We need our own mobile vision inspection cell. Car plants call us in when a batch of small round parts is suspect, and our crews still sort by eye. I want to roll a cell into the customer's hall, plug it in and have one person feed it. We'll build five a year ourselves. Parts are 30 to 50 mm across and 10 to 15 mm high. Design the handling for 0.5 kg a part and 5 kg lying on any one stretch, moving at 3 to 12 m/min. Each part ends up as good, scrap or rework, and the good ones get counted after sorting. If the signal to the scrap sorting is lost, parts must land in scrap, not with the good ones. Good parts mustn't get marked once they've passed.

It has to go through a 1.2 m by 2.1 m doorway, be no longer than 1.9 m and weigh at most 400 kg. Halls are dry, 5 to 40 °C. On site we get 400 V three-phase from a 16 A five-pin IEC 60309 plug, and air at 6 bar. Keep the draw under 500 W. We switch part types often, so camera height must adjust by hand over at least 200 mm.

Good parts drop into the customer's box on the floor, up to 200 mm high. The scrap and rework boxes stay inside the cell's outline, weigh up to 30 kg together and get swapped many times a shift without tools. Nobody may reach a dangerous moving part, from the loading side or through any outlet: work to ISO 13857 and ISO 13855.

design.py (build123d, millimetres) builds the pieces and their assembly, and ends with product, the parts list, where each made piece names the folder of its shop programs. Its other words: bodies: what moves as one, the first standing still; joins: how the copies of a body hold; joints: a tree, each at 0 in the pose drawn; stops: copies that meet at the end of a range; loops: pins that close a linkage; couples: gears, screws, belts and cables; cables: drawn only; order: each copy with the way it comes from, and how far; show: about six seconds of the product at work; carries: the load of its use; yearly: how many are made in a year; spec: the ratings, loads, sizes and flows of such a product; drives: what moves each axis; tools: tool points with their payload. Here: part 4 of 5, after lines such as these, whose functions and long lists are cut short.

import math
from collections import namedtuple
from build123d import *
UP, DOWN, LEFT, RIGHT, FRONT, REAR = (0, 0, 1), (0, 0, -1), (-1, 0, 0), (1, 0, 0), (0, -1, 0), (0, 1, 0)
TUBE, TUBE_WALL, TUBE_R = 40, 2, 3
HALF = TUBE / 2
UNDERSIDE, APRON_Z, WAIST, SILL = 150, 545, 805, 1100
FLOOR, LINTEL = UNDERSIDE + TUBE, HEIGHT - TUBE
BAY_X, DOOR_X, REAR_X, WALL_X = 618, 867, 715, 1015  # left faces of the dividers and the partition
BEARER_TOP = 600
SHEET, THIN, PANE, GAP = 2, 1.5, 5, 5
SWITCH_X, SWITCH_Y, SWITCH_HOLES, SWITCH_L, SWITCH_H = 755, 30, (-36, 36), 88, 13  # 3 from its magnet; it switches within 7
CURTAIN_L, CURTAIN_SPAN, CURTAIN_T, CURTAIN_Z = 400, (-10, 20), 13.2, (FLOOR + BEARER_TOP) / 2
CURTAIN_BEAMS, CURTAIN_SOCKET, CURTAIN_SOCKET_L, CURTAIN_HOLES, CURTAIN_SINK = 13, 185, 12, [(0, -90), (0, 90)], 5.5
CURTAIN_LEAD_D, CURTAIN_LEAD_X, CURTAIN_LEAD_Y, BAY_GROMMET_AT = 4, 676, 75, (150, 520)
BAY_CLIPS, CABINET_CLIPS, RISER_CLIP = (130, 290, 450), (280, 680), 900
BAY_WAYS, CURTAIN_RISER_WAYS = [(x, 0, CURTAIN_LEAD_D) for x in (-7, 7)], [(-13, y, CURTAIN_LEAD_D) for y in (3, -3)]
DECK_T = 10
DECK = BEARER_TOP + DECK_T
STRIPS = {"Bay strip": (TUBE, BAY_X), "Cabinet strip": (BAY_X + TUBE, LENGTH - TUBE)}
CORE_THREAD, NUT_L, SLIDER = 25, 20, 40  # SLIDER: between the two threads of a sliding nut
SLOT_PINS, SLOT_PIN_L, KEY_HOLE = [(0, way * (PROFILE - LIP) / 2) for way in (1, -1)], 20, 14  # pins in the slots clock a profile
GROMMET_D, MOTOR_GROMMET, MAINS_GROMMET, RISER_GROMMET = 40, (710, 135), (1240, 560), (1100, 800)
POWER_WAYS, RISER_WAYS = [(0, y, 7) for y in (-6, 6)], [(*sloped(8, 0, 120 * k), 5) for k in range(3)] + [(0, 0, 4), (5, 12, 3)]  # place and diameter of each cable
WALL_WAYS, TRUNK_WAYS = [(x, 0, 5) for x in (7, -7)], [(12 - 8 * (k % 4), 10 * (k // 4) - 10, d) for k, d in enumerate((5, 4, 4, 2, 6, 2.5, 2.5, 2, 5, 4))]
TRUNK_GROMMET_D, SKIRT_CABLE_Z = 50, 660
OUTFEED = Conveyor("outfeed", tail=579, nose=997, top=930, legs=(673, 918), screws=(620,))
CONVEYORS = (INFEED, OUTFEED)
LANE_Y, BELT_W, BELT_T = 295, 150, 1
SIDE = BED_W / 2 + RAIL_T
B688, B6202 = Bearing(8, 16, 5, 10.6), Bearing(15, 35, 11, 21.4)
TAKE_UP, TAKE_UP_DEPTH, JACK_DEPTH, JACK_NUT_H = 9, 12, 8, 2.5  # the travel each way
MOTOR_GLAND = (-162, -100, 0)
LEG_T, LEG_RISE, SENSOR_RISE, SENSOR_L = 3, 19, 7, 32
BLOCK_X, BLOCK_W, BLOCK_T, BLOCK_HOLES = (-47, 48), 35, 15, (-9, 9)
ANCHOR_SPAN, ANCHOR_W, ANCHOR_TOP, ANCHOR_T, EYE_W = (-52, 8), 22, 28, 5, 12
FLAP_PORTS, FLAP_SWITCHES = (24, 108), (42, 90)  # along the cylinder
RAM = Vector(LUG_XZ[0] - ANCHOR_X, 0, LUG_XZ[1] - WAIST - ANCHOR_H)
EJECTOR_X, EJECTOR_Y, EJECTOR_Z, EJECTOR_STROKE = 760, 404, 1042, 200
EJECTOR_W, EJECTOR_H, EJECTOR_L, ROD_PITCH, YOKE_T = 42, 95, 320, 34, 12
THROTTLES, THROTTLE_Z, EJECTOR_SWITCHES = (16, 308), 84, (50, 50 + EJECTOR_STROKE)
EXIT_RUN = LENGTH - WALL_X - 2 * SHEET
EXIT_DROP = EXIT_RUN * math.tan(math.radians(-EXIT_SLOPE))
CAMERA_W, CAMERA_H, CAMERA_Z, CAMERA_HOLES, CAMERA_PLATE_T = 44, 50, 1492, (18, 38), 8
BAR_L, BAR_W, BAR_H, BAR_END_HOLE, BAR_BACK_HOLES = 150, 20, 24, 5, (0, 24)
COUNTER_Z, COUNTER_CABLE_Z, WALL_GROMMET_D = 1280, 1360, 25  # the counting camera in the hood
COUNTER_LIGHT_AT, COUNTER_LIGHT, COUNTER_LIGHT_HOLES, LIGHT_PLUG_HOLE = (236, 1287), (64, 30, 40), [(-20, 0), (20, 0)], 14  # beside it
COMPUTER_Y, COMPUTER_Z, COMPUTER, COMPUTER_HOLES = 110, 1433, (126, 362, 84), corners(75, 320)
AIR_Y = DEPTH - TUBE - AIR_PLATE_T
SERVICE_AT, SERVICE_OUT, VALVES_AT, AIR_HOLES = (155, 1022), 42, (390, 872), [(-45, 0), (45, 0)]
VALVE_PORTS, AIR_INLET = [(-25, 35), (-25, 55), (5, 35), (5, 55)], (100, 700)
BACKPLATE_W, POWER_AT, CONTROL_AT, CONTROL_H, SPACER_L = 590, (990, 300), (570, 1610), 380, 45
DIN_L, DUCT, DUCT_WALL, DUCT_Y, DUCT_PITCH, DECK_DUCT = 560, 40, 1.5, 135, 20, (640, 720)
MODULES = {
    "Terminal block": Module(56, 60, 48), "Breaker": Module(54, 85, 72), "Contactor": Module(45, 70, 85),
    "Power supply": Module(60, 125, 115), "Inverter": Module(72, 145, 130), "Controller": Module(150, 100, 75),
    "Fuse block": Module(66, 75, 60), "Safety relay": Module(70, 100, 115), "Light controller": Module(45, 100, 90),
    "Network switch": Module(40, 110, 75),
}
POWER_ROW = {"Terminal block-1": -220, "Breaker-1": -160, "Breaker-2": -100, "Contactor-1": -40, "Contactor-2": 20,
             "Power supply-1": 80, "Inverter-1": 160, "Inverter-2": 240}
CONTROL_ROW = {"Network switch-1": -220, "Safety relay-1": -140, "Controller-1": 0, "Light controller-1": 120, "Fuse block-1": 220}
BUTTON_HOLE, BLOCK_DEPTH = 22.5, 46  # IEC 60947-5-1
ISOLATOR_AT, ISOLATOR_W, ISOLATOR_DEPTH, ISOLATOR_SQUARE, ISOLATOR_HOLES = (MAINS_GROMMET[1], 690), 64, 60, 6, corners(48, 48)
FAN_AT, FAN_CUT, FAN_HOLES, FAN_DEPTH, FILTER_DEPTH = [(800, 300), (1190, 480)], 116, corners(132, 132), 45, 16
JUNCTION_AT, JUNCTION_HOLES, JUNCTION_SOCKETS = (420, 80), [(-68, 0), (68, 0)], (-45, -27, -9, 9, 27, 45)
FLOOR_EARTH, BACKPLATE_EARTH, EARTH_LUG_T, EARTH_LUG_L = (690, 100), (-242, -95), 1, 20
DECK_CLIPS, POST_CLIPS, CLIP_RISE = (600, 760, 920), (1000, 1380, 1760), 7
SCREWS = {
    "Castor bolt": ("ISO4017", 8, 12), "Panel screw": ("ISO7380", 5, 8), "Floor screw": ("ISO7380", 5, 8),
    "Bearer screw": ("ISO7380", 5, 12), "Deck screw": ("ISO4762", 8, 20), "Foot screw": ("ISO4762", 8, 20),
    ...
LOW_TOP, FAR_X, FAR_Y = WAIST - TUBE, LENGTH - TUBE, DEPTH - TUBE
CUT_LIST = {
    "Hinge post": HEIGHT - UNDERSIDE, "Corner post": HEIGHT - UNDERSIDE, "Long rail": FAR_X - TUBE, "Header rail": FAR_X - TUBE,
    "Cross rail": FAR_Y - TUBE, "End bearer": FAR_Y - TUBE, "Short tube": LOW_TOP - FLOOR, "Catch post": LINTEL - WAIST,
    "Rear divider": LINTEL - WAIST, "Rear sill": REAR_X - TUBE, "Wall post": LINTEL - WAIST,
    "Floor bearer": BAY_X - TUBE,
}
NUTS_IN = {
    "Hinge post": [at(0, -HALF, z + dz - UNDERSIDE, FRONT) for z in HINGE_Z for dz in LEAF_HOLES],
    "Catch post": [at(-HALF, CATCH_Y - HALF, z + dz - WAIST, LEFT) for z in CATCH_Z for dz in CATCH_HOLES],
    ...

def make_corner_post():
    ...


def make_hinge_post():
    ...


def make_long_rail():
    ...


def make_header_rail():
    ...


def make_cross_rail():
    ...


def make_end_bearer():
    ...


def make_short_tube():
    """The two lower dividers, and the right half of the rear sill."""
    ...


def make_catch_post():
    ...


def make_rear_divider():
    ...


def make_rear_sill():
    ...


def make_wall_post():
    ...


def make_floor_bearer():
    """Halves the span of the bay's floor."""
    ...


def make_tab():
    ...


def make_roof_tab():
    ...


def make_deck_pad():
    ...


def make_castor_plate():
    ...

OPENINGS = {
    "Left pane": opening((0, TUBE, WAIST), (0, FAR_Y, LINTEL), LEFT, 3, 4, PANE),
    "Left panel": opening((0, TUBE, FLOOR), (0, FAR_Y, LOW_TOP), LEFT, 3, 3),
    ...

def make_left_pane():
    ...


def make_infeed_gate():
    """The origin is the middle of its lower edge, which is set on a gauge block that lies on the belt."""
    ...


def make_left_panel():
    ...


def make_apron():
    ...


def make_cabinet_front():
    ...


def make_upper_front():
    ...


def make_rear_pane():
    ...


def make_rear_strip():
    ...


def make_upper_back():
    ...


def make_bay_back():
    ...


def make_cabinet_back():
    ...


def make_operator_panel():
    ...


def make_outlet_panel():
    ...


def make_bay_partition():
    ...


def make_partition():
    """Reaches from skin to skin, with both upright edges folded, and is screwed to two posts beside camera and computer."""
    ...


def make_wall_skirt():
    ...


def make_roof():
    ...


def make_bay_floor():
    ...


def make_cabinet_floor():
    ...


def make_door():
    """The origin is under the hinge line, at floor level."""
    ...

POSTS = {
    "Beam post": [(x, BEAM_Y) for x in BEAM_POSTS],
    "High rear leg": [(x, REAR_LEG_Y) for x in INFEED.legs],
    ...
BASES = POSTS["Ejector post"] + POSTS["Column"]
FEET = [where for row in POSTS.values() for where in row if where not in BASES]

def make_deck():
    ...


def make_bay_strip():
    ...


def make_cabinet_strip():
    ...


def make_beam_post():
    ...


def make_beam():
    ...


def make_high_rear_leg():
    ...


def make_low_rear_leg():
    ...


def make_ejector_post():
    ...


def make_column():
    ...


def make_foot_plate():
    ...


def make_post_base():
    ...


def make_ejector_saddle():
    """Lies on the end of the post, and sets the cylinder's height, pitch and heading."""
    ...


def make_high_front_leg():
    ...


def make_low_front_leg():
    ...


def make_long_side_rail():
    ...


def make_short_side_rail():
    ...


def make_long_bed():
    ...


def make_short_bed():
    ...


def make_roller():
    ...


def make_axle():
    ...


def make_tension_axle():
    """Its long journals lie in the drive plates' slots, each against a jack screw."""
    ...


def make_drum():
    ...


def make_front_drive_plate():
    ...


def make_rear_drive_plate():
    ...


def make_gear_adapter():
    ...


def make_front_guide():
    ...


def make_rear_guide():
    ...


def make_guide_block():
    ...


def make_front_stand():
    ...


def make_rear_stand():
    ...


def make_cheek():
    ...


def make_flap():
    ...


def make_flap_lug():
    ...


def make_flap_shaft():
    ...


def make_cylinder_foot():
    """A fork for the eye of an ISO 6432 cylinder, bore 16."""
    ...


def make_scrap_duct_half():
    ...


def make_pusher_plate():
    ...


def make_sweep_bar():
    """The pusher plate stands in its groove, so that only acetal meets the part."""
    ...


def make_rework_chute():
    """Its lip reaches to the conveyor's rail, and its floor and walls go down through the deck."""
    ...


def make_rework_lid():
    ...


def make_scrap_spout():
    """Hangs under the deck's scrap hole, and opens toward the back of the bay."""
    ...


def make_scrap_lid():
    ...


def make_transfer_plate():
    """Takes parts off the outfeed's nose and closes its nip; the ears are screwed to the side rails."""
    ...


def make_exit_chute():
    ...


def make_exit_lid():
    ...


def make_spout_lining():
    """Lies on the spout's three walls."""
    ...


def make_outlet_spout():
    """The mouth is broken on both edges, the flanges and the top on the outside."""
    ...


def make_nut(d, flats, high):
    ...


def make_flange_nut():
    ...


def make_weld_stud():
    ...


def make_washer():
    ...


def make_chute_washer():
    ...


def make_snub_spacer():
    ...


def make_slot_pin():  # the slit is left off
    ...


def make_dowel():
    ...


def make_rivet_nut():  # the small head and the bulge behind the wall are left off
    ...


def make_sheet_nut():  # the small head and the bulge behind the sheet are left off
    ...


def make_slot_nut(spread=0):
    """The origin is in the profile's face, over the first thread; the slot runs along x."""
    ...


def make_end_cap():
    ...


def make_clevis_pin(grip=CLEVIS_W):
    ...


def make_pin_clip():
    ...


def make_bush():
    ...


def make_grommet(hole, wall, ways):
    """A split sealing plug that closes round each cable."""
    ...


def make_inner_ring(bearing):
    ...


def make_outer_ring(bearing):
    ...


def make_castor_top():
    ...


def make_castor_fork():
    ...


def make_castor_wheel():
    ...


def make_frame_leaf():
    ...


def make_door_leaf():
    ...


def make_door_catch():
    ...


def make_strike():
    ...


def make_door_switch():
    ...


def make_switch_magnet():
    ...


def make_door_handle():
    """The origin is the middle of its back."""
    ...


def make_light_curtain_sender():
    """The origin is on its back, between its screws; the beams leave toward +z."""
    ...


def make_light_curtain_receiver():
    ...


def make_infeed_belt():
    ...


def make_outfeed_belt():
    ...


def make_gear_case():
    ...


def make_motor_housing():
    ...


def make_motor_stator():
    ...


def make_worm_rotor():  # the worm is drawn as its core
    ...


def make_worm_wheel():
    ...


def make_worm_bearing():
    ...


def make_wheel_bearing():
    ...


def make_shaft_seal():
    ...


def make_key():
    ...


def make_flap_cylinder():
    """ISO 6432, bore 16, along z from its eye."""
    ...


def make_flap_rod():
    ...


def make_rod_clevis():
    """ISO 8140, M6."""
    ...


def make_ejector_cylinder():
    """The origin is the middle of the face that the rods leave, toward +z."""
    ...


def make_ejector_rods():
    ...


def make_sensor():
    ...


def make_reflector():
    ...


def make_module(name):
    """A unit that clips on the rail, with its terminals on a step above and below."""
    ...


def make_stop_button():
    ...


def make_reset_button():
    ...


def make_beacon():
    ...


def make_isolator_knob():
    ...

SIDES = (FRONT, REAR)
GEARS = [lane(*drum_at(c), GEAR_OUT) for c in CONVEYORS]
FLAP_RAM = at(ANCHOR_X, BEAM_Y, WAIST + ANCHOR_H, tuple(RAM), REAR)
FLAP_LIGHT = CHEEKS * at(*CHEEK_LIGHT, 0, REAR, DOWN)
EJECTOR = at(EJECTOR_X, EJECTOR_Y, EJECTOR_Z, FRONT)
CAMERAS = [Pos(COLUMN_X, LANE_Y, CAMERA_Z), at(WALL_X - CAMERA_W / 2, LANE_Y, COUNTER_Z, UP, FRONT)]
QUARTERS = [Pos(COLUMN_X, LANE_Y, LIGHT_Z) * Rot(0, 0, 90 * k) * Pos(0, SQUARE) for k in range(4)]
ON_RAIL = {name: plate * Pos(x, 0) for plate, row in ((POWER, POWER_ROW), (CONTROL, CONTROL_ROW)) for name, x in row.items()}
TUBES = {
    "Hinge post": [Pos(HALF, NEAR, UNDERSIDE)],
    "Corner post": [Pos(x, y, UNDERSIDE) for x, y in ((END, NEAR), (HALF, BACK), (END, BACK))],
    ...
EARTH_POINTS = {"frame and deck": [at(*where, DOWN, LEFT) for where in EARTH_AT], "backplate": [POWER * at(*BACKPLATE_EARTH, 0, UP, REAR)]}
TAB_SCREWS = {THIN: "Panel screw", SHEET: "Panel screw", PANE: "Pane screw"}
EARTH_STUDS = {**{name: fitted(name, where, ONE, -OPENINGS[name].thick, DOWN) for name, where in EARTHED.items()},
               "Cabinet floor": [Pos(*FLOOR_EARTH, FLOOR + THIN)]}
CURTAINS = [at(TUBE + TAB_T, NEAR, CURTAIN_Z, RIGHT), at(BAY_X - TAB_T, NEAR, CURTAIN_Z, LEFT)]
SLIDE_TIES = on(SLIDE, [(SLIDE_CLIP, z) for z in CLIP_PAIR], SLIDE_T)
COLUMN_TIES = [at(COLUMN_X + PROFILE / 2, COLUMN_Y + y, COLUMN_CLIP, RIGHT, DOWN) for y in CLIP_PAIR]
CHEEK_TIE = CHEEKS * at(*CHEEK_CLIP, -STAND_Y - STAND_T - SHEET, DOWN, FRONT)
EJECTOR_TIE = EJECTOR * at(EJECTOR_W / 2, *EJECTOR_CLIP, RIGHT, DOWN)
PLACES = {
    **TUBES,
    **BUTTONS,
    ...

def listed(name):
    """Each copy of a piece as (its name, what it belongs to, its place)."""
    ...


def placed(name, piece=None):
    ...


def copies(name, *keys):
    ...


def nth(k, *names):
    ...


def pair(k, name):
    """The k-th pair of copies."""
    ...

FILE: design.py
def tube_at(place, but=None):
    """The frame tube whose axis passes nearest."""
    def distance(member):
        name, start = member
        p = (start.inverse() * place).position
        return math.hypot(p.X, p.Y, max(-p.Z, p.Z - CUT_LIST[name], 0))
    members = {copy: (name, start) for name in TUBES for copy, _, start in listed(name) if copy != but}
    return min(members, key=lambda copy: distance(members[copy]))


def joined(first, second, how):
    return [[a, b, how] for a, b in zip(first, second * len(first) if len(second) == 1 else second)]


NUTTED = {
    "Cabinet floor": ["backplate foot"], "Power backplate": ["backplate top", "DIN rail-1", *pair(1, "Wiring duct")],
    "Control backplate": ["DIN rail-2", *pair(2, "Wiring duct")], "Exit chute": ["chute end"],
    "Partition": ["Hood"], "Outlet panel": ["Mains inlet", "spout"], "Cabinet back": ["vents"],
    "Exit lid": ["chute top"], "Scrap spout": ["scrap floor"], "Scrap lid": ["scrap lid"],
}
JOINS = [
    # MAG fillet welds
    *[[copy, tube_at(start * Pos(0, 0, z), copy), "weld"] for name in TUBES if name not in ("Hinge post", "Corner post")
      for copy, _, start in listed(name) for z in (-HALF, CUT_LIST[name] + HALF)],
    *[[copy, tube_at(place), "weld"] for name in ("Tab", "Roof tab", "Deck pad", "Castor plate") for copy, _, place in listed(name)],
    ["Flap lug-1", "Flap-1", "weld"],  # TIG
    *joined(nth(1, "Scrap lid", "Rework lid", "Exit lid"), nth(1, "Scrap spout", "Rework chute", "Exit chute"), "weld"),  # TIG stitches
    *[[copy, tube_at(place) if key in TUBES else "Power backplate-1", "crimp"] for copy, key, place in listed("Rivet nut")],
    *joined(copies("Slot pin"), [plate for plate in copies("Post base") + ["Ejector saddle-1"] for _ in SLOT_PINS] + ["Camera plate-1"], "press"),
    *joined(copies("Dowel"), ["Ejector cylinder-1"], "press"),
    *joined(copies("Reflector"), copies("High rear leg") + copies("Low rear leg"), "glue"),
    *joined(nth(1, "Spout lining", "Panel lining"), nth(1, "Outlet spout", "Outlet panel"), "glue"),
    *[[nut, f"{sheet}-1", "crimp"] for sheet, keys in NUTTED.items() for nut in copies("Sheet nut", *keys)],
    *[[f"{sheet}-1", stud, "weld"] for stud, sheet, _ in listed("Weld stud")],  # capacitor discharge, before the powder
    *[["Roof-1", stud, "weld"] for stud in copies("Roof stud")],
    *[[clip, base, "glue"] for clip, base, _ in listed("Cable clip")],
    *joined(copies("End cap"), ["Column-1"], "press"),  # the ribbed pin is drawn plain
    *joined(copies("Bush"), ["Front stand-1", "Rear stand-1"], "press"),
    *[join for k in range(1, 9) for join in joined(pair(k, "Roller outer ring"), nth(k, "Roller"), "press")],
    *[join for k in (1, 2) for join in joined(pair(k, "Drum inner ring"), nth(k, "Drum"), "press")
      + joined(pair(k, "Drum outer ring")[:1], nth(k, "Front drive plate"), "press")],
    *joined(copies("Pin clip"), nth(1, "Foot pin", "Clevis pin"), "snap"),
    *joined(copies("Deck grommet") + ["Riser grommet-1"], ["Deck-1"], "snap"),
    *joined(copies("Wall grommet") + nth(1, "Trunk grommet", "Bay grommet"), nth(1, "Partition", "Wall skirt", "Wall skirt", "Bay partition"), "snap"),
    *joined(list(POWER_ROW), ["DIN rail-1"], "clamp"),
    *joined(list(CONTROL_ROW), ["DIN rail-2"], "clamp"),
    *joined(copies("Duct lid"), copies("Wiring duct"), "clamp"),  # the lid snaps over beads that aren't drawn
]


# ---------------------------------------------------------------- Order of assembly

def put(what, *moves):
    """One step; moves are a way and a travel, or several of them, from the place outward."""
    step = {"put": [what] if isinstance(what, str) else what}
    if len(moves) == 2:
        return {**step, "from": moves[0], "travel": moves[1]}
    return {**step, "path": [Vector(way) * travel for way, travel in zip(moves[::2], moves[1::2])]} if moves else step


def fasten(name, *keys):
    """Screws, nuts and the like go in along their own axes."""
    ways = {}
    for copy, key, place in listed(name):
        if not keys or key in keys:
            ways.setdefault(tuple(round(v, 6) for v in Plane(place).z_dir), []).append(copy)
    return [put(row, way, SCREWS[name][2] + 5 if name in SCREWS else 20) for way, row in ways.items()]


def group(name, steps, *moves):
    return [{"group": name, "steps": steps}, put(f"@{name}", *moves)]


def out_of(name):
    return tuple(Plane(OPENINGS[name].place).z_dir)


def prepared(name):
    """A sheet on the bench, with its rivet nuts and its earth stud."""
    nuts = fasten("Sheet nut", *NUTTED[name]) if name in NUTTED else []
    return [put(f"{name}-1"), *nuts, *[step for part in ("Weld stud", "Earth lug", "Flange nut") for step in fasten(part, name)]]


def close(name):
    return [put(f"{name}-1", out_of(name), 60), *fasten(TAB_SCREWS[OPENINGS[name].thick], name)]


def frame_steps():
    rail, cross = copies("Long rail"), copies("Cross rail")
    return [
        put(["Hinge post-1"] + copies("Corner post")),
        put(rail[:2] + ["Header rail-1"], FRONT, 60), put(rail[2:], REAR, 60),
        put(cross[:3] + ["End bearer-1"], LEFT, 60), put(cross[3:6] + cross[10:], RIGHT, 60),
        put(cross[6:9], LEFT, 60), put("Floor bearer-1", UP, 60),
        put(["Short tube-1", "Catch post-1"], FRONT, 60), put(["Short tube-2", "Rear divider-1"], REAR, 60),
        put(["Short tube-3", "Rear sill-1"], REAR, 60), put([cross[9]] + copies("Wall post"), LEFT, 60),
        put(copies("Castor plate"), DOWN, 30), *fasten("Deck pad"), *fasten("Tab"), *fasten("Roof tab"), *fasten("Rivet nut", *NUTS_IN),
        *[put(nth(k, "Castor top", "Castor fork", "Castor wheel"), DOWN, 30) for k in range(1, 5)],
        *[put(copies("Castor bolt")[k::2], DOWN, 15, way, 100) for k, way in enumerate(SIDES)],
    ]


def backplate_steps(plate, k, row, out, along):
    ducts = pair(k, "Wiring duct")
    return [*prepared(plate), put([f"DIN rail-{k}"] + ducts, out, 60), *fasten("Cabinet screw", f"DIN rail-{k}", *ducts),
            *[put(copy, along, 650) for copy in row], put(pair(k, "Duct lid"), out, 150)]


def post_steps():
    posts, plates, steps = [copy for name in POSTS for copy in copies(name)], copies("Foot plate") + copies("Post base"), []
    for k, (post, plate, where) in enumerate(zip(posts, plates, FEET + BASES)):
        bench = [put(plate), *fasten("Slot pin", where), put(post, UP, 20), put(f"Core screw-{k + 1}", DOWN, 30)]
        steps += [*group(f"post {k + 1}", bench, UP, 5, RIGHT, 10, UP, 1350), *fasten("Washer", k), *fasten("Foot screw", k)]
    return steps


def tunnel(name, floor, lid, *moves):
    """A chute gets its lid welded on, then its rivet nuts."""
    keys = NUTTED.get(floor, []) + NUTTED.get(lid, [])
    return group(name, [put(f"{floor}-1"), put(f"{lid}-1", UP, 150), *[step for key in keys for step in fasten("Sheet nut", key)]], *moves)


def roller_steps(k):
    front, rear = zip(pair(k, "Roller inner ring"), pair(k, "Roller outer ring"))
    return group(f"roller {k}", [put(f"Roller-{k}"), put(front, FRONT, 20), put(copies("Axle", k) + copies("Tension axle", k), REAR, 200),
                                 put(rear, REAR, 40)], REAR, 200)


# A belt is changed in place, with the conveyor on its front legs: the jack screws are slackened, the rear legs are unbolted from the deck,
# rear plate and rail come off (first the gate, guides and left pane, or the transfer plate and rework chute), and the slack loop is worked off to the rear.
def conveyor_steps(k, size, *moves):
    c = CONVEYORS[k - 1]
    front, rear = zip(pair(k, "Drum inner ring"), pair(k, "Drum outer ring"))
    gearmotor = nth(k, "Gear case", "Motor housing", "Motor stator", "Worm rotor", "Worm wheel") + [
        copy for name in ("Worm bearing", "Wheel bearing", "Shaft seal") for copy in copies(name, c)]
    jacks = [step for way, side in zip(SIDES, ("front", "rear")) for step in group(
        f"{c.name} {side} jack", [put(copies("Jack screw", (c, way))), put(copies("Jack nut", (c, way)), LEFT, 30)], RIGHT, 40)]
    transfer = [put("Transfer plate-1", RIGHT, 1, DOWN, 40), *fasten("Transfer screw")] if c is OUTFEED else []
    return group(c.name, [
        put(f"{size} bed-1"), put(f"{size} side rail-1", FRONT, 20), *fasten("Bed screw", (c, FRONT)),
        *group(f"{c.name} drive", [put(f"Front drive plate-{k}"), put(front, REAR, 20), put(f"Drum-{k}", REAR, 130), put(rear, REAR, 20),
                                   put(f"Key-{k}", UP, 30)], FRONT, 220),
        *fasten("Drive plate screw", (c, FRONT)),
        *[step for n in range(4 * k - 3, 4 * k + 1) for step in roller_steps(n)],
        *fasten("Axle screw", (c, FRONT)), put(copies("Snub spacer", (c, FRONT)), DOWN, 100), *fasten("Snub screw", (c, FRONT)),
        put(f"Gear adapter-{k}", FRONT, 110), put(gearmotor, FRONT, 80), put(copies("Adapter screw", c), REAR, 240),
        put(f"{c.name.title()} belt-1", REAR, 200),
        put(f"{size} side rail-2", REAR, 40), *fasten("Bed screw", (c, REAR)),
        put(f"Rear drive plate-{k}", REAR, 30),
        *fasten("Drive plate screw", (c, REAR)), put(copies("Snub spacer", (c, REAR)), DOWN, 100),
        *fasten("Snub screw", (c, REAR)), *fasten("Axle screw", (c, REAR)), *jacks, *transfer,
    ], *moves) + fasten("Front leg screw", c) + fasten("Rear leg screw", c)


def flap_steps():
    return [
        *group("front stand", [put("Front stand-1"), put("Bush-1", REAR, 20)], UP, 1200), *fasten("Long slot screw", "stand"),
        *group("tray", [
            put("Flap-1"), put("Flap lug-1", DOWN, 80), put("Flap shaft-1", DOWN, 100), *fasten("Flap screw"),
            *group("ram", [put(["Flap cylinder-1", "Flap rod-1"]), *[put(copy, tuple(RAM.normalized()), 30) for copy in nth(1, "Lock nut", "Rod clevis")]], DOWN, 80),
            put("Cylinder foot-1", DOWN, 30), put(nth(1, "Foot pin", "Clevis pin"), REAR, 200), *[put(clip, UP, 7, FRONT, 40) for clip in copies("Pin clip")],
        ], REAR, 10, UP, 1100),
        *fasten("Long slot screw", "cylinder foot"),
        *group("rear stand", [put("Rear stand-1"), put("Bush-2", FRONT, 20)], REAR, 20, UP, 1350), *fasten("Stand screw"),
    ]


def optics_steps():
    return [
        put(["Stop nut-1", "Stop nut-3"], UP, 900),
        put(copies("Sliding nut"), UP, 900),
        put(["Stop nut-2", "Stop nut-4"], UP, 900), *fasten("Stop screw"), *fasten("End cap"),
        *group("square light", [*[put(bar, UP, 40) for bar in copies("Bar light", "square")], put(copies("Corner block", "square"), UP, 40), *fasten("Light screw", "square"),
                                put("Light arm-1", REAR, 30), *fasten("Light arm screw")], LEFT, 400),
        *fasten("Slot screw", "light"),
        *group("camera head", [
            put("Camera arm-1"), *[put(nut, REAR, 110) for nut in copies("Slot nut", "arm")], put("Camera plate-1", FRONT, 20),
            put(copies("Slot pin", "arm"), FRONT, 25), *fasten("Core screw", "arm"),
            put("Camera-1", FRONT, 20), *fasten("Camera screw"), put("Lens-1", DOWN, 50), put("Slide plate-1", RIGHT, 20), *fasten("Long slot screw", "arm"),
            *fasten("Cable clip", "Slide plate-1"),
        ], UP, 600),
        *fasten("Clamp lever"),
    ]


def equipped(name, *steps):
    """A panel that gets its fittings on the bench."""
    return group(name.lower(), [*prepared(name), *steps], out_of(name), 80) + fasten("Panel screw", name)


def panel_steps():
    return [
        *group("lid", [put("Roof-1"), *fasten("Roof stud")], UP, 30), *[put(nut, DOWN, 40) for nut in copies("Flange nut", "Roof")],
        *equipped("Operator panel", put(nth(1, "Screen", "Stop button", "Reset button", "Beacon"), RIGHT, 60), *fasten("Sheet screw", "Screen"),
                  put(nth(1, "Stop contacts", "Reset contacts", "Beacon holder"), LEFT, 30)),
        *equipped("Outlet panel", put(nth(1, "Mains inlet", "Isolator knob"), RIGHT, 60), *fasten("Cabinet screw", "Mains inlet"), put("Isolator-1", LEFT, 30),
                  *fasten("Cabinet screw", "Isolator")),
        *fasten("Cabinet screw", "chute end"), put("Panel lining-1", RIGHT, 60),
        *group("spout", [put("Outlet spout-1"), put("Spout lining-1", LEFT, 110)], RIGHT, 60), *fasten("Cabinet screw", "spout"),
        *equipped("Upper back", put("Stop button-2", REAR, 30), put("Stop contacts-2", FRONT, 30)),
        *equipped("Cabinet back", put(nth(1, "Filter fan", "Outlet filter"), REAR, 60), *fasten("Cabinet screw", "vents")),
        *equipped("Bay back", *fasten("Air inlet"), *fasten("Air inlet nut")),
        *equipped("Cabinet front"),
        *[step for name in ("Rear strip", "Rear pane", "Left panel", "Apron", "Upper front") for step in close(name)],
        *fasten("Bearer screw"),
    ]


BEAM_NUTS = [copy for _, copy in sorted((place.position.X, copy) for copy, key, place in listed("Slot nut") if key in ("cylinder foot", "legs", "stand"))]
DECK_TIES = copies("Cable clip", "Deck-1")
ORDER = [
    *frame_steps(),
    *group("bay wall", [*prepared("Bay partition"), *fasten("Bay grommet")], LEFT, 60, FRONT, 900), *fasten("Panel screw", "Bay partition"),
    put("Bay floor-1", FRONT, 950), *group("cabinet base", prepared("Cabinet floor"), UP, 40, FRONT, 950), *fasten("Floor screw"),
    *group("power panel", [*backplate_steps("Power backplate", 1, POWER_ROW, FRONT, RIGHT),
                           *[step for part in ("Rivet nut", "Earth lug", "Earth screw") for step in fasten(part, "backplate")]], REAR, 800),
    *fasten("Cabinet screw", "backplate foot"),
    put("Deck-1", LEFT, 1400), *fasten("Washer", "deck"), *fasten("Deck screw"), *fasten("Backplate screw"),
    *fasten("Deck grommet"), *fasten("Riser grommet"), *fasten("Earth lug", "frame and deck"), *fasten("Earth screw", "frame and deck"),
    *tunnel("scrap", "Scrap spout", "Scrap lid", DOWN, 70, FRONT, 600), *fasten("Spout screw"),
    *[put(what, way, 60, FRONT, 100) for k, (part, way) in enumerate((("sender", RIGHT), ("receiver", LEFT)), 1)
      for what in (f"Light curtain {part}-1", pair(k, "Curtain screw"))],
    put(DECK_TIES[len(DECK_CLIPS):][:len(BAY_CLIPS)], DOWN, 20, FRONT, 150), put(DECK_TIES[len(DECK_CLIPS + BAY_CLIPS):], DOWN, 20, REAR, 700),
    *group("skirt", [put("Wall skirt-1"), *fasten("Wall grommet", "Wall skirt"), *fasten("Trunk grommet")], REAR, 950),
    *fasten("Panel screw", "Wall skirt"),
    *[put(nth(k, *STRIPS), way, 80) for k, way in enumerate(SIDES, 1)], *fasten("Strip screw", "strips"),
    put(["Wiring duct-5", "Junction box-1"], UP, 1350), *fasten("Sheet screw", "deck duct", "Junction box"), put(DECK_TIES[:len(DECK_CLIPS)], UP, 20),
    put("Duct lid-5", UP, 1350),
    *tunnel("exit", "Exit chute", "Exit lid", Vector(-EXIT_RUN, 0, EXIT_DROP).normalized(), 470, UP, 1100),
    *group("wall", [*prepared("Partition"), put("Backdrop-1", LEFT, 20), *fasten("Spacer"), *fasten("Spacer screw", "backdrop"),
                    *fasten("Wall grommet", "Partition")], LEFT, 50, FRONT, 950),
    *fasten("Panel screw", "Partition"), *fasten("Wall screw"), *fasten("Cabinet screw", "chute top"),
    *group("control panel", backplate_steps("Control backplate", 2, CONTROL_ROW, RIGHT, REAR), RIGHT, 350), *fasten("Spacer screw", "backplate"),
    put(copies("Scrap duct half"), UP, 1350), *fasten("Scrap duct screw"),
    *post_steps(),
    *[put(nut, UP, 1100) for nut in copies("Slot nut", "chute")],
    *group("beam", [
        put("Beam-1"), *[put(nut, RIGHT, 900) for nut in BEAM_NUTS],
        put(copies("High front leg") + copies("Low front leg"), UP, 20), *fasten("Slot screw", "legs"),
    ], UP, 1200),
    *fasten("Washer", "beam"), *fasten("Beam screw"),
    *conveyor_steps(2, "Short", UP, 50, LEFT, 20, UP, 1200),
    *flap_steps(),
    *conveyor_steps(1, "Long", UP, 250, FRONT, 5, LEFT, 500),
    *fasten("Sensor"), put(copies("Sensor nut"), FRONT, 40), put(copies("Reflector"), FRONT, 10, UP, 1000),
    put("Cheek-1", FRONT, 260), put("Cheek-2", UP, 1000), *fasten("Cheek screw"),
    put(copies("Corner block", "flap"), UP, 900), put(copies("Bar light", "flap"), UP, 900), *fasten("Light screw", "flap"),
    *tunnel("rework", "Rework chute", "Rework lid", UP, 1400), *fasten("Strip screw", "rework"), *fasten("Chute washer"), *fasten("Slot screw", "chute"),
    *group("saddle", [put("Ejector saddle-1"), *fasten("Slot pin", "saddle")], UP, 1000), *fasten("Core screw", "saddle"),
    *group("sweeper", [put(["Ejector cylinder-1", "Ejector rods-1"]), *fasten("Dowel"), put("Pusher plate-1", FRONT, 20), *fasten("Yoke screw"),
                       put("Sweep bar-1", DOWN, 30), *fasten("Blade screw")], UP, 1000),
    *fasten("Ejector screw"),
    put("Counting light-1", LEFT, 1100), *fasten("Sheet screw", "Counting light"),
    *group("counting camera", [put("Camera-2"), put("Lens-2", DOWN, 20)], LEFT, 1100), put("Vision computer-1", LEFT, 400, FRONT, 250), put("Hood-1", LEFT, 1100),
    *fasten("Sheet screw", "Camera", "Vision computer"), *fasten("Cabinet screw", "Hood"),
    *fasten("Cable clip", "Catch post-1", "Column-1", "Cheek-2", "Ejector cylinder-1"), *optics_steps(),
    *group("air panel", [put("Air plate-1"), put(["Service unit-1", "Valve block-1"], FRONT, 20), *fasten("Air plate screw", "units")], FRONT, 45, UP, 1200),
    put(copies("Air plate screw", "frame"), FRONT, 100, UP, 1200),
    put(copies("Guide block", BLOCK_X[1]), UP, 100, LEFT, 400), *fasten("Block screw", BLOCK_X[1]),
    *group("end guard", [put("Left pane-1"), put("Stop button-3", LEFT, 30), put("Stop contacts-3", RIGHT, 30)], LEFT, 300),
    *fasten("Pane screw", "Left pane"),
    put(copies("Guide block", BLOCK_X[0]), UP, 100), *fasten("Block screw", BLOCK_X[0]),
    put("Front guide-1", UP, 2, REAR, 60, LEFT, 450), put("Rear guide-1", UP, 2, FRONT, 60, LEFT, 450), *fasten("Guide screw"),
    put("Infeed gate-1", UP, 40, RIGHT, 50, UP, 900), *fasten("Gate screw"), put(copies("Flange nut", "Infeed gate"), RIGHT, 50, UP, 900),
    *panel_steps(),
    put("Workpiece-1", UP, 45, FRONT, 500), put("Workpiece-2", RIGHT, 45, UP, 80, FRONT, 500),
    put(nth(1, "Door catch", "Catch switch", "Door switch"), FRONT, 60), *fasten("Catch screw"), *fasten("Switch screw"),
    *group("guard", [put("Door-1"), put("Door handle-1", FRONT, 20), *fasten("Handle screw"), *[put(nth(k, "Frame leaf", "Door leaf"), FRONT, 20) for k in (1, 2, 3)], *fasten("Door screw"), *fasten("Flange nut", "Door"),
                     put(copies("Strike") + ["Switch magnet-1"], REAR, 20), *fasten("Security screw")], FRONT, 40),
    *fasten("Hinge screw"),
]

# ---------------------------------------------------------------- Cables and air lines

def cable(d, finish, *way, start=("frame", 0)):
    """A cable through corner points, bent at four diameters; start names the body that carries its first so many corners."""
    points = [p.position if isinstance(p, Location) else Vector(p) for p in way]
    legs = [b - a for a, b in zip(points, points[1:])]
    through = [(0, points[0], legs[0])]
    for k, (p, a, b) in enumerate(zip(points[1:], legs, legs[1:]), 1):
        room = min(a.length * (0.98 if k == 1 else 0.49), b.length * (0.98 if k == len(legs) - 1 else 0.49))
        back = min(max(4 * d * math.tan(math.radians(a.get_angle(b) / 2)), d), room)
        through += [(k, p - a.normalized() * back, a), (k, p + b.normalized() * back, b)]
    through.append((len(legs), points[-1], legs[-1]))
    return {"d": d, "finish": finish, "through": [[start[0] if k < start[1] else "frame", p, leg.normalized()] for k, p, leg in through]}


TOP, BOTTOM = 1, -1
MAINS, MOTOR, SIGNAL, NETWORK, EARTH, HOSE = "black rubber", "#3a3a3c plastic", "#2b2c2e plastic", "#22382c plastic", "#8fb82a plastic", "#1f2b3d plastic"
CORES = ("#4a3020 plastic", "#1f3566 plastic")  # +24 V and 0 V
LOOM_X, LOOM_Z = 1075, 1330


def lead(module, dx, side, level, reach=DUCT_Y):
    """From a module's terminal into the duct on that side, or through it."""
    high = MODULES[module.rpartition("-")[0]].height / 2
    return [(ON_RAIL[module] * Pos(dx, side * y, level)).position for y in (high, reach)]


def jumper(d, finish, side, level, a, b):
    return cable(d, finish, *lead(*a, side, level), *lead(*b, side, level)[::-1])


def from_below(module, dx, level):
    return lead(module, dx, BOTTOM, level, CONTROL_AT[1] - LOOM_Z)[::-1]


def along_duct(module, dx, side, level, x):
    """From a module of the power panel along its duct and out of the end, to x."""
    terminal, bend = lead(module, dx, side, level)
    return [terminal, bend, Vector(x, bend.Y, bend.Z)]


def riser(k, source, target):
    """From the power panel round its right edge and through the deck to the control panel."""
    way = along_duct(*source, TOP, 14 + 8 * k, 1300 + 6 * k)
    x, y, _ = Vector(RISER_GROMMET) + Vector(RISER_WAYS[k][:2])
    return cable(5, SIGNAL, *way, (way[-1].X, y, way[-1].Z), (x, y, way[-1].Z), (x, y, SILL), *from_below(*target, 14 + 8 * k))


def stop_lead():
    """From the inverters' safe stop inputs, beside the other risers, to the relay's instant contacts."""
    way = along_duct("Inverter-1", -10, TOP, 7, 1294)
    x, y, _ = Vector(RISER_GROMMET) + Vector(RISER_WAYS[4][:2])
    return cable(3, SIGNAL, *way, (way[-1].X, y, way[-1].Z), (x, y, way[-1].Z), (x, y, SILL), *from_below("Safety relay-1", 30, 32))


def through(grommet, way, reach=18):
    """Two points in line with one of a wall grommet's holes, from the chamber to the control compartment."""
    return [(grommet * Pos(*way[:2], z)).position for z in (reach, -reach)]


def up_behind(grommet, way, x):
    """Through a grommet of the skirt, and up behind the partition at x."""
    before = through(grommet, way)[0]
    return [before, (x, before.Y, before.Z), (x, before.Y, SILL)]


def trunk(k, x):
    """Lane k of the deck duct from x on."""
    across, high, _ = TRUNK_WAYS[k]
    y, z = DECK_DUCT[1] - across, DECK + DUCT / 2 + high
    return [(x, y, z), (DECK_DUCT[0] + DIN_L / 2 + 15, y, z), *up_behind(PLACES["Trunk grommet"][0], TRUNK_WAYS[k], LOOM_X - high)]


def into_trunk(k, x, y):
    way = trunk(k, x)
    return [(x, y, way[0][2]), *way]


def motor_cable(k):
    gland = (GEARS[k] * Pos(*MOTOR_GLAND)).position
    way = along_duct(f"Inverter-{k + 1}", 10, BOTTOM, 14 + 12 * k, 672 + 10 * k)
    x, y = MOTOR_GROMMET[0], MOTOR_GROMMET[1] + POWER_WAYS[k][1]
    return cable(7, MOTOR, *way, (way[-1].X, y, way[-1].Z), (x, y, BEARER_TOP - 80), (x, y, DECK + 45 + 12 * k),
                 (gland.X - 32, gland.Y, DECK + 45 + 12 * k), gland - Vector(32, 0, 0), gland)


def to_junction(k):
    x = JUNCTION_AT[0] + JUNCTION_SOCKETS[k]
    return [(x, JUNCTION_AT[1], DECK + 85), (x, JUNCTION_AT[1], DECK + 28)]


def sensor_cable(place, socket):
    x, y, z = (place * Pos(0, 0, SENSOR_L)).position
    behind = LANE_Y - SIDE - 12
    return cable(3, SIGNAL, (x, y, z), (x, y - 13, z), (x, y - 13, z - 28), (x, behind, z - 32), (x, behind, DECK + 85), *to_junction(socket))


def valve_port(k, z):
    port = (PLACES["Valve block"][0] * Pos(VALVE_PORTS[k][0], -33, VALVE_PORTS[k][1])).position
    return [(port.X, port.Y, z), port]


def behind(place, depth, dx=0):
    return [place * Pos(dx, 0, -depth), place * Pos(dx, 0, -depth - 45)]


def to_isolator(k, z):
    """From this height up through the deck to the main switch."""
    x, y = MAINS_GROMMET[0], MAINS_GROMMET[1] + POWER_WAYS[k][1]
    return [(x, y, z), (x, y, ISOLATOR_AT[1]), PLACES["Isolator"][0] * Pos(POWER_WAYS[k][1], 0, -ISOLATOR_DEPTH)]


def tied(tie, before, after, aside=0):
    """Two points in line with a cable tie's loop."""
    return [tie * Pos(x, aside, CLIP_RISE + 0.5) for x in (-before, after)]


def reed_lead(k, out, *way):
    """From a reed switch of the ejector, so far out and by this way, down behind the rework chute and along the deck duct."""
    x = EJECTOR_X + 70 + 20 * k
    return cable(2.5, SIGNAL, *[EJECTOR * Pos(dx, 0, -EJECTOR_SWITCHES[k]) for dx in (EJECTOR_W / 2, out)], *way, (x, 670, EJECTOR_Z - 30),
                 *into_trunk(5 + k, x, 670), *from_below("Controller-1", 10 + 20 * k, 20))


def from_camera(k, trunk_lane):
    """From socket k of the inspection camera down the column and along the deck duct; between its ties it bows to the rear as the camera is lowered."""
    plug, x = CAMERAS[0] * Pos(WALL_WAYS[k][0], 0, CAMERA_H + 8), 292 + 7 * k
    return [plug, plug * Pos(0, 0, 20 + 7 * k), plug * Pos(45 + 20 * k, 0, 20 + 7 * k), *tied(SLIDE_TIES[k], 35, 45 - 15 * k),
            *tied(COLUMN_TIES[k], 50, 50), *into_trunk(trunk_lane, x, 520)]


def from_counter(k):
    """From socket k of the counting camera through the partition."""
    y = LANE_Y - WALL_WAYS[k][0]
    return [CAMERAS[1] * Pos(WALL_WAYS[k][0], 0, CAMERA_H + 8), (WALL_X - CAMERA_W / 2, y, COUNTER_CABLE_Z), (1125, y, COUNTER_CABLE_Z)]


def socket(k):
    return [PLACES["Vision computer"][0] * Pos(0, 30 * k - 45, z) for z in (-8, -45 - 15 * (3 - k))]


def over_duct(module, dx, level):
    """Into the front end of the control panel's upper duct, and to a module."""
    terminal, bend = lead(module, dx, TOP, level)
    return [(bend.X, 200, bend.Z), bend, terminal]


def curtain_lead(k, way, target):
    """From a bar of the light curtain by this way to the bay's partition, through it, and under the deck to the riser grommet."""
    (x, y, z), side = (CURTAINS[k] * Pos(0, CURTAIN_SOCKET, CURTAIN_T / 2)).position, CURTAIN_LEAD_D * (k - 0.5)
    before, up = through(PLACES["Bay grommet"][0], BAY_WAYS[k], 70 - 20 * k)[0], Vector(RISER_GROMMET) + Vector(CURTAIN_RISER_WAYS[k][:2])
    along, across = CURTAIN_LEAD_X + side, RISER_GROMMET[1] - side
    return cable(CURTAIN_LEAD_D, SIGNAL, (x, y + CURTAIN_SPAN[1] + CURTAIN_SOCKET_L, z), (x, CURTAIN_LEAD_Y, z), *way, before, (along, before.Y, before.Z),
                 (along, CABINET_CLIPS[0] - 40, UNDER_DECK), (along, across, UNDER_DECK), (RISER_CLIP + 40, across, UNDER_DECK),
                 (up.X, up.Y, BEARER_TOP - TUBE), (up.X, up.Y, SILL), *from_below(*target))


def earth_wire(k):
    end = (PLACES["Earth lug"]["frame and deck"][k] * Pos(EARTH_LUG_L, 0, 2)).position
    terminal, bend = lead("Terminal block-1", -10, TOP, 20 + 10 * k, 178)
    return cable(3, EARTH, end, end - Vector(40, 0, 0), (bend.X, end.Y, bend.Z), bend, terminal)


def panel_earth(k, name):
    """From a panel's own stud, along the cabinet's floor, to the earth terminals."""
    way = [(PLACES["Earth lug"][name][0] * Pos(EARTH_LUG_L + dx, 0, z)).position for dx, z in ((0, 2), (15, 2), (15, 60))]
    terminal, bend = lead("Terminal block-1", -10, BOTTOM, 8 + 4 * k, 185 - 4 * k)
    return cable(3, EARTH, *way, (way[-1].X, 225, bend.Z), (bend.X, 225, bend.Z), bend, terminal)


SERVICE, VALVES = PLACES["Service unit"][0], PLACES["Valve block"][0]
AIR_LINE_Y = AIR_Y - SERVICE_OUT
SKIRT_GROMMET, CATCH_SWITCH = PLACES["Wall grommet"]["Wall skirt"][0], PLACES["Catch switch"][0]
BEHIND_POST = (DOOR_X + HALF, TUBE + CLIP_RISE + 0.5)
UNDER_DECK = BEARER_TOP - CLIP_RISE - 0.5
CABLES = [
    # 400 V
    cable(7, MAINS, *behind(PLACES["Mains inlet"][0], 30), *to_isolator(1, 420)),
    cable(7, MAINS, *along_duct("Terminal block-1", -10, TOP, 10, 1310), (1310, 420, 500), *to_isolator(0, 500)),
    jumper(5, MAINS, BOTTOM, 12, ("Terminal block-1", 10), ("Breaker-1", -10)),
    jumper(5, MAINS, BOTTOM, 32, ("Terminal block-1", -10), ("Breaker-2", -10)),
    jumper(5, MAINS, TOP, 20, ("Breaker-1", 10), ("Contactor-1", -10)),
    jumper(5, MAINS, BOTTOM, 34, ("Contactor-1", 10), ("Contactor-2", -10)),
    jumper(5, MAINS, TOP, 28, ("Contactor-2", 10), ("Inverter-1", -30)),
    jumper(5, MAINS, TOP, 35, ("Contactor-2", 10), ("Inverter-2", -30)),
    jumper(5, MAINS, TOP, 32, ("Breaker-2", 10), ("Power supply-1", -10)),
    motor_cable(0), motor_cable(1),
    # Protective earth
    cable(4, EARTH, *behind(PLACES["Mains inlet"][0], 30, -14), (1305, 420, 260), *along_duct("Terminal block-1", 10, BOTTOM, 22, 1305)[::-1]),
    *[jumper(3, EARTH, BOTTOM, level, ("Terminal block-1", 10), (unit, -10)) for unit, level in (("Power supply-1", 18), ("Inverter-1", 33), ("Inverter-2", 29))],
    cable(3, EARTH, *[EARTH_POINTS["backplate"][0] * Pos(EARTH_LUG_L + dx, 0, 2) for dx in (0, 10)], *lead("Terminal block-1", -22, BOTTOM, 14, 42)[::-1]),
    earth_wire(0), earth_wire(1), *[panel_earth(k, name) for k, name in enumerate(EARTH_STUDS)],
    # 24 V and the stop circuit
    riser(0, ("Power supply-1", 10), ("Fuse block-1", 10)),
    riser(1, ("Contactor-2", 10), ("Safety relay-1", 30)),
    riser(2, ("Inverter-2", 30), ("Controller-1", 70)),
    jumper(3, SIGNAL, TOP, 24, ("Contactor-1", 10), ("Contactor-2", -10)),
    jumper(4, SIGNAL, TOP, 18, ("Inverter-1", 30), ("Inverter-2", 10)),
    cable(4, SIGNAL, *behind(PLACES["Filter fan"][0], FAN_DEPTH), (*RISER_GROMMET, FAN_AT[0][1]), (*RISER_GROMMET, SILL), *from_below("Fuse block-1", 10, 22)),
    *[jumper(4, SIGNAL, TOP, 10 + 6 * k, ("Fuse block-1", -10), (module, 10)) for k, module in enumerate(list(CONTROL_ROW)[:-1])],
    jumper(4, SIGNAL, TOP, 34, ("Safety relay-1", 30), ("Controller-1", -50)),
    cable(5, SIGNAL, *socket(3), *over_duct("Fuse block-1", 10, 25)),
    cable(4, SIGNAL, *behind(PLACES["Screen"][0], 32, 40), *from_below("Fuse block-1", -10, 30)),
    cable(4, SIGNAL, *behind(PLACES["Stop contacts"][0], BLOCK_DEPTH), *from_below("Safety relay-1", -30, 30)),
    cable(4, SIGNAL, *behind(PLACES["Reset contacts"][0], BLOCK_DEPTH), *from_below("Safety relay-1", -10, 30)),
    cable(4, SIGNAL, *behind(PLACES["Stop contacts"][1], BLOCK_DEPTH), *from_below("Safety relay-1", 10, 34)),
    cable(4, SIGNAL, *behind(PLACES["Beacon holder"][0], BLOCK_DEPTH), *lead("Controller-1", -70, TOP, 30, 200)[::-1]),
    cable(4, SIGNAL, *behind(PLACES["Stop contacts"][2], BLOCK_DEPTH), (170, 480, 880), (170, 520, DECK + 30), *into_trunk(9, 170, 600),
          *from_below("Safety relay-1", -30, 16)),
    cable(4, SIGNAL, *[(SWITCH_X + SWITCH_L / 2 + dx, SWITCH_Y + dy, LINTEL - CLIP_RISE) for dx, dy in ((0, 0), (20, 0), (50, 20))],
          (*BEHIND_POST, LINTEL - 50), (*BEHIND_POST, POST_CLIPS[0] - 40), CATCH_SWITCH * Pos(-40, 10, 12), CATCH_SWITCH * Pos(-11, 10, 12)),
    cable(5, SIGNAL, CATCH_SWITCH * Pos(-11, -10, 12), CATCH_SWITCH * Pos(-45, -10, 12), (DOOR_X - 12, JUNCTION_AT[1] - WALL_WAYS[0][0], SKIRT_CABLE_Z),
          *up_behind(SKIRT_GROMMET, WALL_WAYS[0], LOOM_X), *from_below("Safety relay-1", -10, 16)),
    curtain_lead(0, [(x, CURTAIN_LEAD_Y, UNDER_DECK) for x in (BAY_CLIPS[0] - 20, BAY_CLIPS[-1] + 40)], ("Fuse block-1", -10, 16)),
    curtain_lead(1, [(BAY_X - 46, CURTAIN_LEAD_Y + 30, APRON_Z)], ("Safety relay-1", 30, 12)),
    stop_lead(),
    jumper(3, SIGNAL, TOP, 7, ("Inverter-1", 10), ("Inverter-2", -10)),
    # Sensors, valves and lights
    *[sensor_cable(place, k) for place, k in zip(PLACES["Sensor"], (0, 1, 4, 5))],
    *[cable(2.5, SIGNAL, FLAP_RAM * Pos(0, 14, z), FLAP_RAM * Pos(0, 30, z), FLAP_RAM * Pos(-8, 30, z + 60), (385 + 30 * k, 190, 885),
            (385 + 30 * k, 190, DECK + 85), *to_junction(2 + k), start=("flap cylinder", 3)) for k, z in enumerate(FLAP_SWITCHES)],
    cable(5, SIGNAL, *[(x, JUNCTION_AT[1], DECK + CLIP_RISE) for x in (JUNCTION_AT[0] + 60, DECK_CLIPS[-1] + 20)],
          *up_behind(SKIRT_GROMMET, WALL_WAYS[1], LOOM_X), *from_below("Controller-1", -50, 20)),
    cable(6, SIGNAL, VALVES * Pos(66, 9, 37), VALVES * Pos(100, 9, 37), *into_trunk(4, VALVES_AT[0] + 100, AIR_Y - 37), *from_below("Controller-1", 50, 20)),
    cable(4, SIGNAL, SERVICE * Pos(62, 50, SERVICE_OUT), SERVICE * Pos(135, 50, SERVICE_OUT), *into_trunk(2, SERVICE_AT[0] + 135, AIR_LINE_Y),
          *from_below("Safety relay-1", 10, 14)),
    reed_lead(0, 33, *tied(EJECTOR_TIE, 30, 20)), reed_lead(1, 90),
    cable(4, SIGNAL, QUARTERS[0] * Pos(55, BAR_W / 2), QUARTERS[0] * Pos(55, 90), (330, 560, 1100), (280, 505, 1020), *into_trunk(1, 280, 505),
          *from_below("Light controller-1", -10, 20), start=("light height", 2)),
    *[cable(2.5, SIGNAL, bar * Pos(-55, 0, BAR_H / 2), bar * Pos(-55, 0, 23), after * Pos(55, 0, 23), after * Pos(55, 0, BAR_H / 2), start=("light height", 4))
      for bar, after in zip(QUARTERS, QUARTERS[1:])],
    *[cable(2, core, *[FLAP_LIGHT * Pos(x, y, 3 * k) for x, y in ((60, BAR_W / 2), (60, 28), (105, 28))], *tied(CHEEK_TIE, 14, 14, 1.5 - 3 * k),
            (345 + 5 * k, 470, 820), *into_trunk(3 + 4 * k, 345 + 5 * k, 470), *from_below("Light controller-1", 10, 20 + 4 * k)) for k, core in enumerate(CORES)],
    cable(4, SIGNAL, *[PLACES["Counting light"][0] * Pos(0, 0, -back) for back in (8, 120)], (1135, 640, COUNTER_LIGHT_AT[1]),
          *from_below("Light controller-1", 10, 28)),
    # Triggers and strobes
    jumper(4, SIGNAL, BOTTOM, 30, ("Controller-1", -50), ("Light controller-1", -10)),
    cable(5, SIGNAL, *from_camera(1, 8), *from_below("Light controller-1", -10, 10), start=("camera height", 5)),
    cable(5, SIGNAL, *from_counter(1), (1125, 600, LOOM_Z - 20), *from_below("Light controller-1", 10, 33)),
    # Ethernet
    cable(5, NETWORK, *from_camera(0, 0), (1105, COMPUTER_Y, 1250), *socket(0)[::-1], start=("camera height", 5)),
    cable(5, NETWORK, *from_counter(0), *socket(1)[::-1]),
    jumper(5, NETWORK, TOP, 16, ("Network switch-1", -10), ("Light controller-1", -10)),
    cable(5, NETWORK, *socket(2), *from_below("Network switch-1", -10, 20)),
    cable(5, NETWORK, *behind(PLACES["Screen"][0], 32, -40), *from_below("Network switch-1", -10, 32)),
    jumper(5, NETWORK, BOTTOM, 10, ("Network switch-1", 10), ("Controller-1", -70)),
    # Air at 6 bar
    cable(6, HOSE, PLACES["Air inlet"][0] * Pos(0, 0, -16), (AIR_INLET[0], AIR_LINE_Y, AIR_INLET[1]), (55, AIR_LINE_Y, LOW_TOP),
          SERVICE * Pos(-100, 0, SERVICE_OUT), SERVICE * Pos(-75, 0, SERVICE_OUT)),
    cable(6, HOSE, SERVICE * Pos(75, 0, SERVICE_OUT), SERVICE * Pos(115, 0, SERVICE_OUT), VALVES * Pos(-120, -12, SERVICE_OUT - 15), VALVES * Pos(-67.5, -12, SERVICE_OUT - 15)),
    *[cable(4, HOSE, FLAP_RAM * Pos(22, 0, z), FLAP_RAM * Pos(80, 0, z), (300 + 8 * k, 365, 700), (306 + 8 * k, 760, 680), *valve_port(k, 720),
            start=("flap cylinder", 2)) for k, z in enumerate(FLAP_PORTS)],
    *[cable(6, HOSE, EJECTOR * Pos(8, THROTTLE_Z, -back), EJECTOR * Pos(34, THROTTLE_Z, -back), EJECTOR * Pos(40, 20, -back), (870 + 10 * k, 560 + 190 * k, 1010),
            (870 + 10 * k, 790, 960), (870 + 10 * k, 800, 690 - 10 * k), *valve_port(2 + k, 690 - 10 * k)) for k, back in enumerate(THROTTLES)],
]


if __name__ == "__main__":
    assembly = Compound(children=[
        *placed("Hinge post", make_hinge_post()),  # Hinge post
        *placed("Corner post", make_corner_post()),  # Corner post
        *placed("Long rail", make_long_rail()),  # Long rail
        *placed("Header rail", make_header_rail()),  # Header rail
        *placed("Cross rail", make_cross_rail()),  # Cross rail
        *placed("End bearer", make_end_bearer()),  # End bearer
        *placed("Short tube", make_short_tube()),  # Short tube
        *placed("Catch post", make_catch_post()),  # Catch post
        *placed("Rear divider", make_rear_divider()),  # Rear divider
        *placed("Rear sill", make_rear_sill()),  # Rear sill
        *placed("Wall post", make_wall_post()),  # Wall post
        *placed("Floor bearer", make_floor_bearer()),  # Floor bearer
        *placed("Stop button", make_stop_button()),  # Stop button
        *placed("Reset button", make_reset_button()),  # Reset button
        *placed("Beacon", make_beacon()),  # Beacon
        *placed("Isolator knob", make_isolator_knob()),  # Isolator knob
        *placed("Left pane", make_left_pane()),  # Left pane
        *placed("Left panel", make_left_panel()),  # Left panel
        *placed("Apron", make_apron()),  # Apron
        *placed("Cabinet front", make_cabinet_front()),  # Cabinet front
        *placed("Upper front", make_upper_front()),  # Upper front
        *placed("Rear pane", make_rear_pane()),  # Rear pane
        *placed("Rear strip", make_rear_strip()),  # Rear strip
        *placed("Upper back", make_upper_back()),  # Upper back
        *placed("Bay back", make_bay_back()),  # Bay back
        *placed("Cabinet back", make_cabinet_back()),  # Cabinet back
        *placed("Operator panel", make_operator_panel()),  # Operator panel
        *placed("Outlet panel", make_outlet_panel()),  # Outlet panel
        *placed("Bay partition", make_bay_partition()),  # Bay partition
        *placed("Partition", make_partition()),  # Partition
        *placed("Wall skirt", make_wall_skirt()),  # Wall skirt
        *placed("Wall screw"),  # Wall screw
        *placed("Beam post", make_beam_post()),  # Beam post
        *placed("High rear leg", make_high_rear_leg()),  # High rear leg
        *placed("Low rear leg", make_low_rear_leg()),  # Low rear leg
        *placed("Ejector post", make_ejector_post()),  # Ejector post
        *placed("Column", make_column()),  # Column
        *placed("Terminal block", make_module("Terminal block")),  # Terminal block
        *placed("Breaker", make_module("Breaker")),  # Breaker
        *placed("Contactor", make_module("Contactor")),  # Contactor
        *placed("Power supply", make_module("Power supply")),  # Power supply
        *placed("Inverter", make_module("Inverter")),  # Inverter
        *placed("Controller", make_module("Controller")),  # Controller
        *placed("Fuse block", make_module("Fuse block")),  # Fuse block
        *placed("Safety relay", make_module("Safety relay")),  # Safety relay
        *placed("Light controller", make_module("Light controller")),  # Light controller
        *placed("Network switch", make_module("Network switch")),  # Network switch
        *placed("Tab", make_tab()),  # Tab
        *placed("Roof tab", make_roof_tab()),  # Roof tab
        *placed("Deck pad", make_deck_pad()),  # Deck pad
        *placed("Rivet nut", make_rivet_nut()),  # Rivet nut
        *placed("Sheet nut", make_sheet_nut()),  # Sheet nut
        *placed("Castor plate", make_castor_plate()),  # Castor plate
        *placed("Castor top", make_castor_top()),  # Castor top
        *placed("Castor fork", make_castor_fork()),  # Castor fork
        *placed("Castor wheel", make_castor_wheel()),  # Castor wheel
        *placed("Castor bolt"),  # Castor bolt
        *placed("Panel screw"),  # Panel screw
        *placed("Pane screw"),  # Pane screw
        *placed("Bearer screw"),  # Bearer screw
        *placed("Bay floor", make_bay_floor()),  # Bay floor
        *placed("Cabinet floor", make_cabinet_floor()),  # Cabinet floor
        *placed("Floor screw"),  # Floor screw
        *placed("Roof", make_roof()),  # Roof
        *placed("Roof stud", make_weld_stud()),  # Roof stud
        *placed("Weld stud", make_weld_stud()),  # Weld stud
        *placed("Flange nut", make_flange_nut()),  # Flange nut
        *placed("Infeed gate", make_infeed_gate()),  # Infeed gate
        *placed("Gate screw"),  # Gate screw
        *placed("Light curtain sender", make_light_curtain_sender()),  # Light curtain sender
        *placed("Light curtain receiver", make_light_curtain_receiver()),  # Light curtain receiver
        *placed("Curtain screw"),  # Curtain screw
        *placed("Bay grommet", make_grommet(WALL_GROMMET_D, THIN, BAY_WAYS)),  # Bay grommet
        *placed("Door handle", make_door_handle()),  # Door handle
        *placed("Handle screw"),  # Handle screw
        *placed("Door", make_door()),  # Door
        *placed("Frame leaf", make_frame_leaf()),  # Frame leaf
        *placed("Door leaf", make_door_leaf()),  # Door leaf
        *placed("Hinge screw"),  # Hinge screw
        *placed("Door screw"),  # Door screw
        *placed("Door catch", make_door_catch()),  # Door catch
        *placed("Catch switch", make_door_catch()),  # Catch switch
        *placed("Catch screw"),  # Catch screw
        *placed("Strike", make_strike()),  # Strike
        *placed("Door switch", make_door_switch()),  # Door switch
        *placed("Switch screw"),  # Switch screw
        *placed("Switch magnet", make_switch_magnet()),  # Switch magnet
        *placed("Security screw"),  # Security screw
        *placed("Deck", make_deck()),  # Deck
        *placed("Deck screw"),  # Deck screw
        *placed("Deck grommet", make_grommet(GROMMET_D, DECK_T, POWER_WAYS)),  # Deck grommet
        *placed("Riser grommet", make_grommet(GROMMET_D, DECK_T, RISER_WAYS + CURTAIN_RISER_WAYS)),  # Riser grommet
        *placed("Bay strip", make_bay_strip()),  # Bay strip
        *placed("Cabinet strip", make_cabinet_strip()),  # Cabinet strip
        *placed("Strip screw"),  # Strip screw
        *placed("Foot plate", make_foot_plate()),  # Foot plate
        *placed("Post base", make_post_base()),  # Post base
        *placed("Slot pin", make_slot_pin()),  # Slot pin
        *placed("Foot screw"),  # Foot screw
        *placed("Core screw"),  # Core screw
        *placed("Beam", make_beam()),  # Beam
        *placed("Washer", make_washer()),  # Washer
        *placed("Beam screw"),  # Beam screw
        *placed("End cap", make_end_cap()),  # End cap
        *placed("Slot nut", make_slot_nut()),  # Slot nut
        *placed("Sliding nut", make_slot_nut(SLIDER)),  # Sliding nut
        *placed("Slot screw"),  # Slot screw
        *placed("Long slot screw"),  # Long slot screw
        *placed("Chute washer", make_chute_washer()),  # Chute washer
        *placed("High front leg", make_high_front_leg()),  # High front leg
        *placed("Low front leg", make_low_front_leg()),  # Low front leg
        *placed("Front leg screw"),  # Front leg screw
        *placed("Rear leg screw"),  # Rear leg screw
        *placed("Sensor", make_sensor()),  # Sensor
        *placed("Sensor nut", make_nut(8, 13, 4)),  # Sensor nut
        *placed("Reflector", make_reflector()),  # Reflector
        *placed("Long side rail", make_long_side_rail()),  # Long side rail
        *placed("Short side rail", make_short_side_rail()),  # Short side rail
        *placed("Long bed", make_long_bed()),  # Long bed
        *placed("Short bed", make_short_bed()),  # Short bed
        *placed("Infeed belt", make_infeed_belt()),  # Infeed belt
        *placed("Outfeed belt", make_outfeed_belt()),  # Outfeed belt
        *placed("Bed screw"),  # Bed screw
        *placed("Roller", make_roller()),  # Roller
        *placed("Axle", make_axle()),  # Axle
        *placed("Tension axle", make_tension_axle()),  # Tension axle
        *placed("Jack screw"),  # Jack screw
        *placed("Jack nut", make_nut(5, 8, JACK_NUT_H)),  # Jack nut
        *placed("Roller inner ring", make_inner_ring(B688)),  # Roller inner ring
        *placed("Roller outer ring", make_outer_ring(B688)),  # Roller outer ring
        *placed("Axle screw"),  # Axle screw
        *placed("Snub spacer", make_snub_spacer()),  # Snub spacer
        *placed("Snub screw"),  # Snub screw
        *placed("Drum", make_drum()),  # Drum
        *placed("Key", make_key()),  # Key
        *placed("Drum inner ring", make_inner_ring(B6202)),  # Drum inner ring
        *placed("Drum outer ring", make_outer_ring(B6202)),  # Drum outer ring
        *placed("Front drive plate", make_front_drive_plate()),  # Front drive plate
        *placed("Rear drive plate", make_rear_drive_plate()),  # Rear drive plate
        *placed("Drive plate screw"),  # Drive plate screw
        *placed("Gear adapter", make_gear_adapter()),  # Gear adapter
        *placed("Adapter screw"),  # Adapter screw
        *placed("Gear case", make_gear_case()),  # Gear case
        *placed("Motor housing", make_motor_housing()),  # Motor housing
        *placed("Motor stator", make_motor_stator()),  # Motor stator
        *placed("Worm rotor", make_worm_rotor()),  # Worm rotor
        *placed("Worm wheel", make_worm_wheel()),  # Worm wheel
        *placed("Worm bearing", make_worm_bearing()),  # Worm bearing
        *placed("Wheel bearing", make_wheel_bearing()),  # Wheel bearing
        *placed("Shaft seal", make_shaft_seal()),  # Shaft seal
        *placed("Front guide", make_front_guide()),  # Front guide
        *placed("Rear guide", make_rear_guide()),  # Rear guide
        *placed("Guide block", make_guide_block()),  # Guide block
        *placed("Block screw"),  # Block screw
        *placed("Guide screw"),  # Guide screw
        *placed("Front stand", make_front_stand()),  # Front stand
        *placed("Rear stand", make_rear_stand()),  # Rear stand
        *placed("Stand screw"),  # Stand screw
        *placed("Bush", make_bush()),  # Bush
        *placed("Cheek", make_cheek()),  # Cheek
        *placed("Cheek screw"),  # Cheek screw
        *placed("Flap", make_flap()),  # Flap
        *placed("Flap shaft", make_flap_shaft()),  # Flap shaft
        *placed("Flap lug", make_flap_lug()),  # Flap lug
        *placed("Flap screw"),  # Flap screw
        *placed("Cylinder foot", make_cylinder_foot()),  # Cylinder foot
        *placed("Flap cylinder", make_flap_cylinder()),  # Flap cylinder
        *placed("Flap rod", make_flap_rod()),  # Flap rod
        *placed("Rod clevis", make_rod_clevis()),  # Rod clevis
        *placed("Lock nut", make_nut(6, 10, 3.2)),  # Lock nut
        *placed("Foot pin", make_clevis_pin(ANCHOR_W)),  # Foot pin
        *placed("Clevis pin", make_clevis_pin()),  # Clevis pin
        *placed("Pin clip", make_pin_clip()),  # Pin clip
        *placed("Scrap duct half", make_scrap_duct_half()),  # Scrap duct half
        *placed("Scrap duct screw"),  # Scrap duct screw
        *placed("Scrap spout", make_scrap_spout()),  # Scrap spout
        *placed("Scrap lid", make_scrap_lid()),  # Scrap lid
        *placed("Spout screw"),  # Spout screw
        *placed("Ejector cylinder", make_ejector_cylinder()),  # Ejector cylinder
        *placed("Ejector rods", make_ejector_rods()),  # Ejector rods
        *placed("Ejector saddle", make_ejector_saddle()),  # Ejector saddle
        *placed("Dowel", make_dowel()),  # Dowel
        *placed("Ejector screw"),  # Ejector screw
        *placed("Pusher plate", make_pusher_plate()),  # Pusher plate
        *placed("Yoke screw"),  # Yoke screw
        *placed("Sweep bar", make_sweep_bar()),  # Sweep bar
        *placed("Blade screw"),  # Blade screw
        *placed("Rework chute", make_rework_chute()),  # Rework chute
        *placed("Rework lid", make_rework_lid()),  # Rework lid
        *placed("Transfer plate", make_transfer_plate()),  # Transfer plate
        *placed("Transfer screw"),  # Transfer screw
        *placed("Exit chute", make_exit_chute()),  # Exit chute
        *placed("Exit lid", make_exit_lid()),  # Exit lid
        *placed("Outlet spout", make_outlet_spout()),  # Outlet spout
        *placed("Spout lining", make_spout_lining()),  # Spout lining
